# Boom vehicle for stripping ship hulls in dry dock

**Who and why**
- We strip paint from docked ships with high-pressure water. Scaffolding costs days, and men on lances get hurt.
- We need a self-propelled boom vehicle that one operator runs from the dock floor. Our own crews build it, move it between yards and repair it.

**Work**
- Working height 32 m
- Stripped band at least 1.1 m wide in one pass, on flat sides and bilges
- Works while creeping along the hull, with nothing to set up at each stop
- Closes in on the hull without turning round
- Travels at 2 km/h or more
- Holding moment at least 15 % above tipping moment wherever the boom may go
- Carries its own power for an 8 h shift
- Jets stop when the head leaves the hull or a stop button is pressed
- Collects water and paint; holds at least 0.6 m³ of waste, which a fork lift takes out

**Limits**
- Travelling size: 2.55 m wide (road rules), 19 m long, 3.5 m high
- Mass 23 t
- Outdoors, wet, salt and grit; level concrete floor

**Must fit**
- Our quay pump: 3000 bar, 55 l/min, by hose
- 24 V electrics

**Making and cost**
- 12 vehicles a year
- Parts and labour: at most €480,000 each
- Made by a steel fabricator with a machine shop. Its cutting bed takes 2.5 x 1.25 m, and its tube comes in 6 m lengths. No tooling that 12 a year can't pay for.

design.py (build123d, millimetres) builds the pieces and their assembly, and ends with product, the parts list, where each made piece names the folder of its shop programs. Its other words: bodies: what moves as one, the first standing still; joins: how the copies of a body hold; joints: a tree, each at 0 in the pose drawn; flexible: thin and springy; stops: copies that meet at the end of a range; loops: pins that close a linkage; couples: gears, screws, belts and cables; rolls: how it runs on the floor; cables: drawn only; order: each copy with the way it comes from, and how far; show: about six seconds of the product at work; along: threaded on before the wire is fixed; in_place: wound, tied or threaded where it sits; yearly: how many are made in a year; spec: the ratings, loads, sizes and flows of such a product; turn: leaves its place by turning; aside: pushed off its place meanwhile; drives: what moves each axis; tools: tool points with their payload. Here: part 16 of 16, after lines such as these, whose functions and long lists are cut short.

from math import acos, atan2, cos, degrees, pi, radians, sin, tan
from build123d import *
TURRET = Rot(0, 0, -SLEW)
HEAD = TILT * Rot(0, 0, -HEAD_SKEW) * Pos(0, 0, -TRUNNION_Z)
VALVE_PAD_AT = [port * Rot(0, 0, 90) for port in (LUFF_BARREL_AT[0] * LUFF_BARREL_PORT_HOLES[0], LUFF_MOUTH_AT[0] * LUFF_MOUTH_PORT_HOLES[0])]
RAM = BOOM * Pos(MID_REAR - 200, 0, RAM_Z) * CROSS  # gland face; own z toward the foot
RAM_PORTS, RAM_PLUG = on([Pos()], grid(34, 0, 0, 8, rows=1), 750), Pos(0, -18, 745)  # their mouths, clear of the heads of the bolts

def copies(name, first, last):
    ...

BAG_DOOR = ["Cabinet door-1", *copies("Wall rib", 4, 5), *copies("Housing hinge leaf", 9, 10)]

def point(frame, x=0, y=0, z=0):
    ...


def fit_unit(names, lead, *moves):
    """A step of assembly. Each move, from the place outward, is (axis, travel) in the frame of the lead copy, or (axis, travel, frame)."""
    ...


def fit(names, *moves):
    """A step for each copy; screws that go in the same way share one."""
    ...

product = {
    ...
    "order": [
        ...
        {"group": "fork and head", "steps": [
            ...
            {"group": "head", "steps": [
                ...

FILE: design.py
                {"group": "castor 1", "steps": [
                    {"put": ["Castor cup-1", "Castor ball-1"]},
                    *fit(["Nut M16-3"], ("+z", 60)),
                ]},
                fit_unit(["@castor 1"], "Castor cup-1", ("-z", 90)),
                {"group": "castor 2", "steps": [
                    {"put": ["Castor cup-2", "Castor ball-2"]},
                    *fit(["Nut M16-4"], ("+z", 60)),
                ]},
                fit_unit(["@castor 2"], "Castor cup-2", ("-z", 120)),
                {"group": "castor 3", "steps": [
                    {"put": ["Castor cup-3", "Castor ball-3"]},
                    *fit(["Nut M16-5"], ("+z", 60)),
                ]},
                fit_unit(["@castor 3"], "Castor cup-3", ("-z", 120)),
                {"group": "castor 4", "steps": [
                    {"put": ["Castor cup-4", "Castor ball-4"]},
                    *fit(["Nut M16-6"], ("+z", 60)),
                ]},
                fit_unit(["@castor 4"], "Castor cup-4", ("-z", 120)),
                {"group": "castor 5", "steps": [
                    {"put": ["Castor cup-5", "Castor ball-5"]},
                    *fit(["Nut M16-7"], ("+z", 60)),
                ]},
                fit_unit(["@castor 5"], "Castor cup-5", ("-z", 120)),
                {"group": "castor 6", "steps": [
                    {"put": ["Castor cup-6", "Castor ball-6"]},
                    *fit(["Nut M16-8"], ("+z", 60)),
                ]},
                fit_unit(["@castor 6"], "Castor cup-6", ("-z", 120)),
                {"group": "castor 7", "steps": [
                    {"put": ["Castor cup-7", "Castor ball-7"]},
                    *fit(["Nut M16-9"], ("+z", 60)),
                ]},
                fit_unit(["@castor 7"], "Castor cup-7", ("-z", 120)),
                {"group": "castor 8", "steps": [
                    {"put": ["Castor cup-8", "Castor ball-8"]},
                    *fit(["Nut M16-10"], ("+z", 60)),
                ]},
                fit_unit(["@castor 8"], "Castor cup-8", ("-z", 120)),
                *fit(["Brush seal-1"], ("-z", 40)),
                *fit(copies("Cap screw M6x12", 50, 54), ("+z", 14), ("+y", 370)),
                *fit(copies("Cap screw M6x12", 55, 59), ("+z", 14), ("-y", 400)),
                {"group": "spindle 1", "steps": [
                    {"put": ["Spindle housing-1"]},
                    fit_unit(["Bearing outer ring-1", "Bearing inner ring-1"], "Bearing outer ring-1", ("-z", 40)),
                    fit_unit(["Bearing outer ring-3", "Bearing inner ring-3"], "Bearing outer ring-3", ("+z", 30)),
                    *fit(["Spindle seal-1"], ("-z", 20)),
                    *fit(["Spindle-1"], ("-z", 190)),
                    *fit(["Bearing shim-1"], ("+z", 80)),
                    *fit(["Pulley key-1"], ("+z", 70)),
                    *fit(["Pulley-1"], ("+z", 80)),
                    *fit(["Circlip 30-1"], ("+z", 20)),
                ]},
                fit_unit(["@spindle 1"], "Spindle housing-1", ("+z", 300)),
                {"group": "spindle 2", "steps": [
                    {"put": ["Spindle housing-2"]},
                    fit_unit(["Bearing outer ring-2", "Bearing inner ring-2"], "Bearing outer ring-2", ("-z", 40)),
                    fit_unit(["Bearing outer ring-4", "Bearing inner ring-4"], "Bearing outer ring-4", ("+z", 30)),
                    *fit(["Spindle seal-2"], ("-z", 20)),
                    *fit(["Spindle-2"], ("-z", 190)),
                    *fit(["Bearing shim-2"], ("+z", 80)),
                    *fit(["Pulley key-2"], ("+z", 70)),
                    *fit(["Pulley-2"], ("+z", 80)),
                    *fit(["Circlip 30-2"], ("+z", 20)),
                ]},
                fit_unit(["@spindle 2"], "Spindle housing-2", ("+z", 300)),
                *fit(copies("Cap screw M8x25", 1, 12), ("+z", 220)),
                {"group": "bar clamp 1", "steps": [
                    {"put": ["Bar clamp-1"]},
                    *fit(copies("Clamp peg", 1, 4), ("-z", 20)),
                ]},
                fit_unit(["@bar clamp 1"], "Bar clamp-1", ("-z", 160)),
                {"group": "nozzle bar 1", "steps": [
                    {"put": ["Nozzle bar-1"]},
                    *fit(copies("Nozzle", 1, 6), ("+z", 40)),
                    *fit(copies("Bar plug", 1, 2), ("+z", 40)),
                    *fit(["Cone insert-1"], ("+z", 40)),
                ]},
                fit_unit(["@nozzle bar 1"], "Nozzle bar-1", ("-y", 120)),
                {"group": "bar clamp 2", "steps": [
                    {"put": ["Bar clamp-2"]},
                    *fit(copies("Clamp peg", 5, 8), ("-z", 20)),
                ]},
                fit_unit(["@bar clamp 2"], "Bar clamp-2", ("-z", 160)),
                {"group": "nozzle bar 2", "steps": [
                    {"put": ["Nozzle bar-2"]},
                    *fit(copies("Nozzle", 7, 12), ("+z", 40)),
                    *fit(copies("Bar plug", 3, 4), ("+z", 40)),
                    *fit(["Cone insert-2"], ("+z", 40)),
                ]},
                fit_unit(["@nozzle bar 2"], "Nozzle bar-2", ("-y", 120)),
                *fit(copies("Cap screw M10x60", 1, 2), ("+z", 80), ("+y", 40), ("-z", 160, HEAD)),
                {"group": "belt case", "steps": [
                    {"put": ["Drive plate-1"]},
                    *fit(["Belt guard-1"], ("-z", 20)),
                    *fit(["Belt guard-2"], ("+z", 100)),
                    *fit(["Motor slide-1"], ("+z", 20)),
                    *fit(copies("Hex bolt M8x20", 13, 16), ("+z", 40)),
                    fit_unit(["Spindle motor-1", "Motor shaft-1"], "Spindle motor-1", ("+z", 130)),
                    *fit(copies("Cap screw M8x20", 9, 10), ("+z", 210)),
                    *fit(copies("Cap screw M8x20", 11, 12), ("+z", 22), ("-y", 320)),
                    *fit(["Pulley key-3"], ("+z", 12), ("-y", 70)),
                    *fit(["Pulley-3"], ("-z", 80)),
                    *fit(["Bearing shim-3"], ("-z", 20)),
                    *fit(["Circlip 30-3"], ("+z", 20)),
                ]},
                fit_unit(["@belt case"], "Drive plate-1", ("+z", 100)),
                *fit(copies("Cap screw M10x25", 1, 4), ("+z", 240)),
                {"put": ["Belt-1"], "in_place": "wound"},
                {"put": ["Belt-2"], "in_place": "wound"},
                *fit(copies("Swivel shim", 1, 2), ("+z", 210)),
                fit_unit(["Swivel body-1", "Swivel shaft-1"], "Swivel body-1", ("+z", 250)),
                fit_unit(["Swivel body-2", "Swivel shaft-2"], "Swivel body-2", ("+z", 250)),
                *fit(copies("Cap screw M8x20", 13, 20), ("+z", 220)),
            ]},
            fit_unit(["@head"], "Shroud back-1", ("-z", 560)),
            *fit(copies("Tilt pin", 1, 2), ("+z", 80)),
            *fit(copies("Cap screw M16x100", 1, 2), ("+z", 120)),
            *fit(copies("Cap screw M10x16", 1, 2), ("+z", 32), ("+z", 1200, HEAD)),
        ]},
        fit_unit(["@fork and head"], "Fork bar-1", ("-x", 850)),
        *fit(["Circlip 70-1"], ("+z", 990)),
        {"group": "recovery cabinet", "steps": [
            {"put": ["Cabinet floor-1"]},
            *fit(["Cabinet front-1"], ("-z", 20)),
            *fit(["Cabinet front-2"], ("+z", 20)),
            *fit(["Cabinet pad-1"], ("-x", 630)),
            *fit(["Cabinet pad-2"], ("+x", 630)),
            {"group": "partition", "steps": [
                {"put": ["Partition-1"]},
                *fit(["Air spigot-1"], ("+z", 20)),
                *fit(["Drain spigot-1"], ("+z", 60)),
                *fit(copies("Blind boss", 1, 4), ("+z", 50)),
            ]},
            fit_unit(["@partition"], "Partition-1", ("+y", 1860)),
            *fit(copies("Cabinet beam", 1, 2), ("-z", 1400)),
            *fit(copies("Short beam", 1, 2), ("+z", 800)),
            *fit(["Cabinet side-1"], ("+z", 20)),
            *fit(["Cabinet side-2"], ("-z", 20)),
            *fit(copies("Tray bearer", 1, 2), ("-y", 1400)),
            *fit(copies("Wall rib", 1, 2), ("+z", 1200)),
            *fit(["Machine shelf-1"], ("+x", 1060)),
            *fit(["Cabinet rib-1"], ("-y", 800)),
            {"group": "rear wall", "steps": [
                {"put": ["Cabinet rear-1"]},
                *fit(["Cabinet far rear-1"], ("+z", 20)),
            ]},
            fit_unit(["@rear wall"], "Cabinet rear-1", ("+z", 60)),
            *fit(["Inlet pipe-1"], ("-z", 520)),
            *fit(["Inlet elbow-1"], ("+y", 300)),
            *fit(["Inlet elbow-2"], ("+z", 40)),
            *fit(["Cabinet lid-1"], ("+z", 20)),
            *fit(["Wall rib-3"], ("+y", 40)),
            *fit(["Cabinet hood-1"], ("+y", 20)),
            *fit(["Hose saddle-1"], ("+z", 20)),
            *fit(["Coupling plate-1"], ("+z", 20)),
            *fit(["Waste pipe-1"], ("+z", 50)),
            *fit(["Waste coupling-1"], ("+z", 50)),
            *fit([*copies("Door pad", 1, 4), *copies("Button plate", 1, 2)], ("+z", 370)),
            *fit(["Grommet 60x5-1"], ("+z", 370)),
            *fit(["Grommet 100x5-1"], ("-z", 60)),
            *fit(["Vacuum blower-1"], ("+x", 1380)),
            *fit(copies("Hex bolt M12x25", 35, 38), ("+z", 27), ("+x", 1300)),
            *fit(["Waste pump-1"], ("+x", 810)),
            *fit(copies("Hex bolt M12x25", 39, 42), ("+z", 27), ("+x", 780)),
            *fit(["Mist filter-1"], ("+x", 1250, TURRET)),
            *fit(copies("Hex bolt M10x25", 3, 6), ("+z", 27), ("+x", 1250, TURRET)),
            {"group": "tray", "steps": [
                {"put": ["Grating-1"]},
                *fit(copies("Fork pocket", 1, 2), ("-y", 20)),
                *fit(copies("Bag post", 1, 4), ("+z", 1050)),
                *fit(copies("Bag rail", 1, 8), ("+x", 60)),
                *fit(["Filter bag-1"], ("+z", 1050)),
            ]},
            fit_unit(["@tray"], "Grating-1", ("+z", 15), ("+x", 1450)),
            {"group": "bag door", "steps": [
                {"put": ["Cabinet door-1"]},
                *fit(copies("Wall rib", 4, 5), ("-x", 20)),
            ]},
            fit_unit(["@bag door"], "Cabinet door-1", ("+z", 430)),
            *fit(["Machine hatch-1"], ("+z", 370)),
            *[fit_unit([f"Hinge post-{20 + k}", f"Housing hinge leaf-{8 + k}"], f"Hinge post-{20 + k}", ("+z", 390)) for k in range(1, 5)],
            *[fit_unit([f"Dog post-{k}", f"Door dog-{k}"], f"Dog post-{k}", ("+z", 390)) for k in range(1, 5)],
            *fit(copies("Door stop", 1, 2), ("+y", 370)),
            {**fit_unit(["Door gasket-1"], "Door gasket-1", ("+z", 130), ("+y", 1600)), "aside": dict.fromkeys(BAG_DOOR + copies("Door dog", 1, 2), [400, -80, 0])},
        ]},
        fit_unit(["@recovery cabinet"], "Cabinet floor-1", ("+x", 60)),
        *fit(["Hex bolt M16x45-5"], ("+z", 47), ("+y", 550)),
        *fit(copies("Hex bolt M16x45", 6, 7), ("+z", 47), ("-y", 4980)),
        *fit(["Hex bolt M16x45-8"], ("+z", 47), ("+y", 550)),
        *fit(copies("Hex bolt M16x45", 9, 10), ("+z", 47), ("+x", 400), ("-y", 4980)),
        *fit(["Hex bolt M16x45-11"], ("+z", 47), ("+y", 550)),
        *fit(copies("Hex bolt M16x45", 12, 13), ("+z", 47), ("-y", 4980)),
        *fit(["Hex bolt M16x45-14"], ("+z", 47), ("+y", 550)),
        *fit(copies("Hex bolt M16x45", 15, 16), ("+z", 47), ("-y", 4980)),
        *fit(copies("Stop button", 1, 2), ("+z", 400)),
        *fit(copies("Cap screw M6x12", 60, 63), ("+z", 400)),
        *fit(["Dump valve-1"], ("-y", 900)),
        *fit(copies("Hex bolt M12x25", 43, 46), ("+z", 140), ("-y", 900)),
    ],
    "show": [
        {"move": {"press": 4, "head tilt": 8, "fork roll": -10, "nozzle drive": 720}, "seconds": 1},
        {"move": {"luff": 12, "wrist pitch": -12, "nozzle drive": 2160}, "seconds": 1.5, "steady": True},
        {"move": {"roll": 600, "nozzle drive": 2880}, "seconds": 1},
        {"move": {"luff": 0, "wrist pitch": 0, "nozzle drive": 4320}, "seconds": 1.5, "steady": True},
        {"move": {"slew": 20, "luff": 45, "wrist pitch": -35, "wrist roll": -70, "fork roll": -40, "head tilt": 52, "press": -5,
            "nozzle drive": 5040}, "seconds": 2},
        {"move": {"telescope": 3000, "press": 4, "nozzle drive": 6480}, "seconds": 2},
        {"move": {"telescope": 0, "front steering": 25, "rear steering": 25, "nozzle drive": 7920}, "seconds": 1.5},
    ],
    "spec": {
        "grams": 23000000,
        "volts": 24,
        "use": "vehicle, outdoor, wet",
        # Of the ways of oil, water and air, only the ports of the luff and telescope cylinders are listed; the rest is told above the cables
        "flows": [{"of": "oil", "bar": 240, "in": point(pad, z=10), "out": point(pad, z=-28), "bore": 10} for pad in VALVE_PAD_AT]
            + [{"of": "oil", "bar": 240, "in": point(RAM * port, z=-3), "out": point(RAM * port, z=-90), "bore": 8} for port in RAM_PORTS],
    },
}
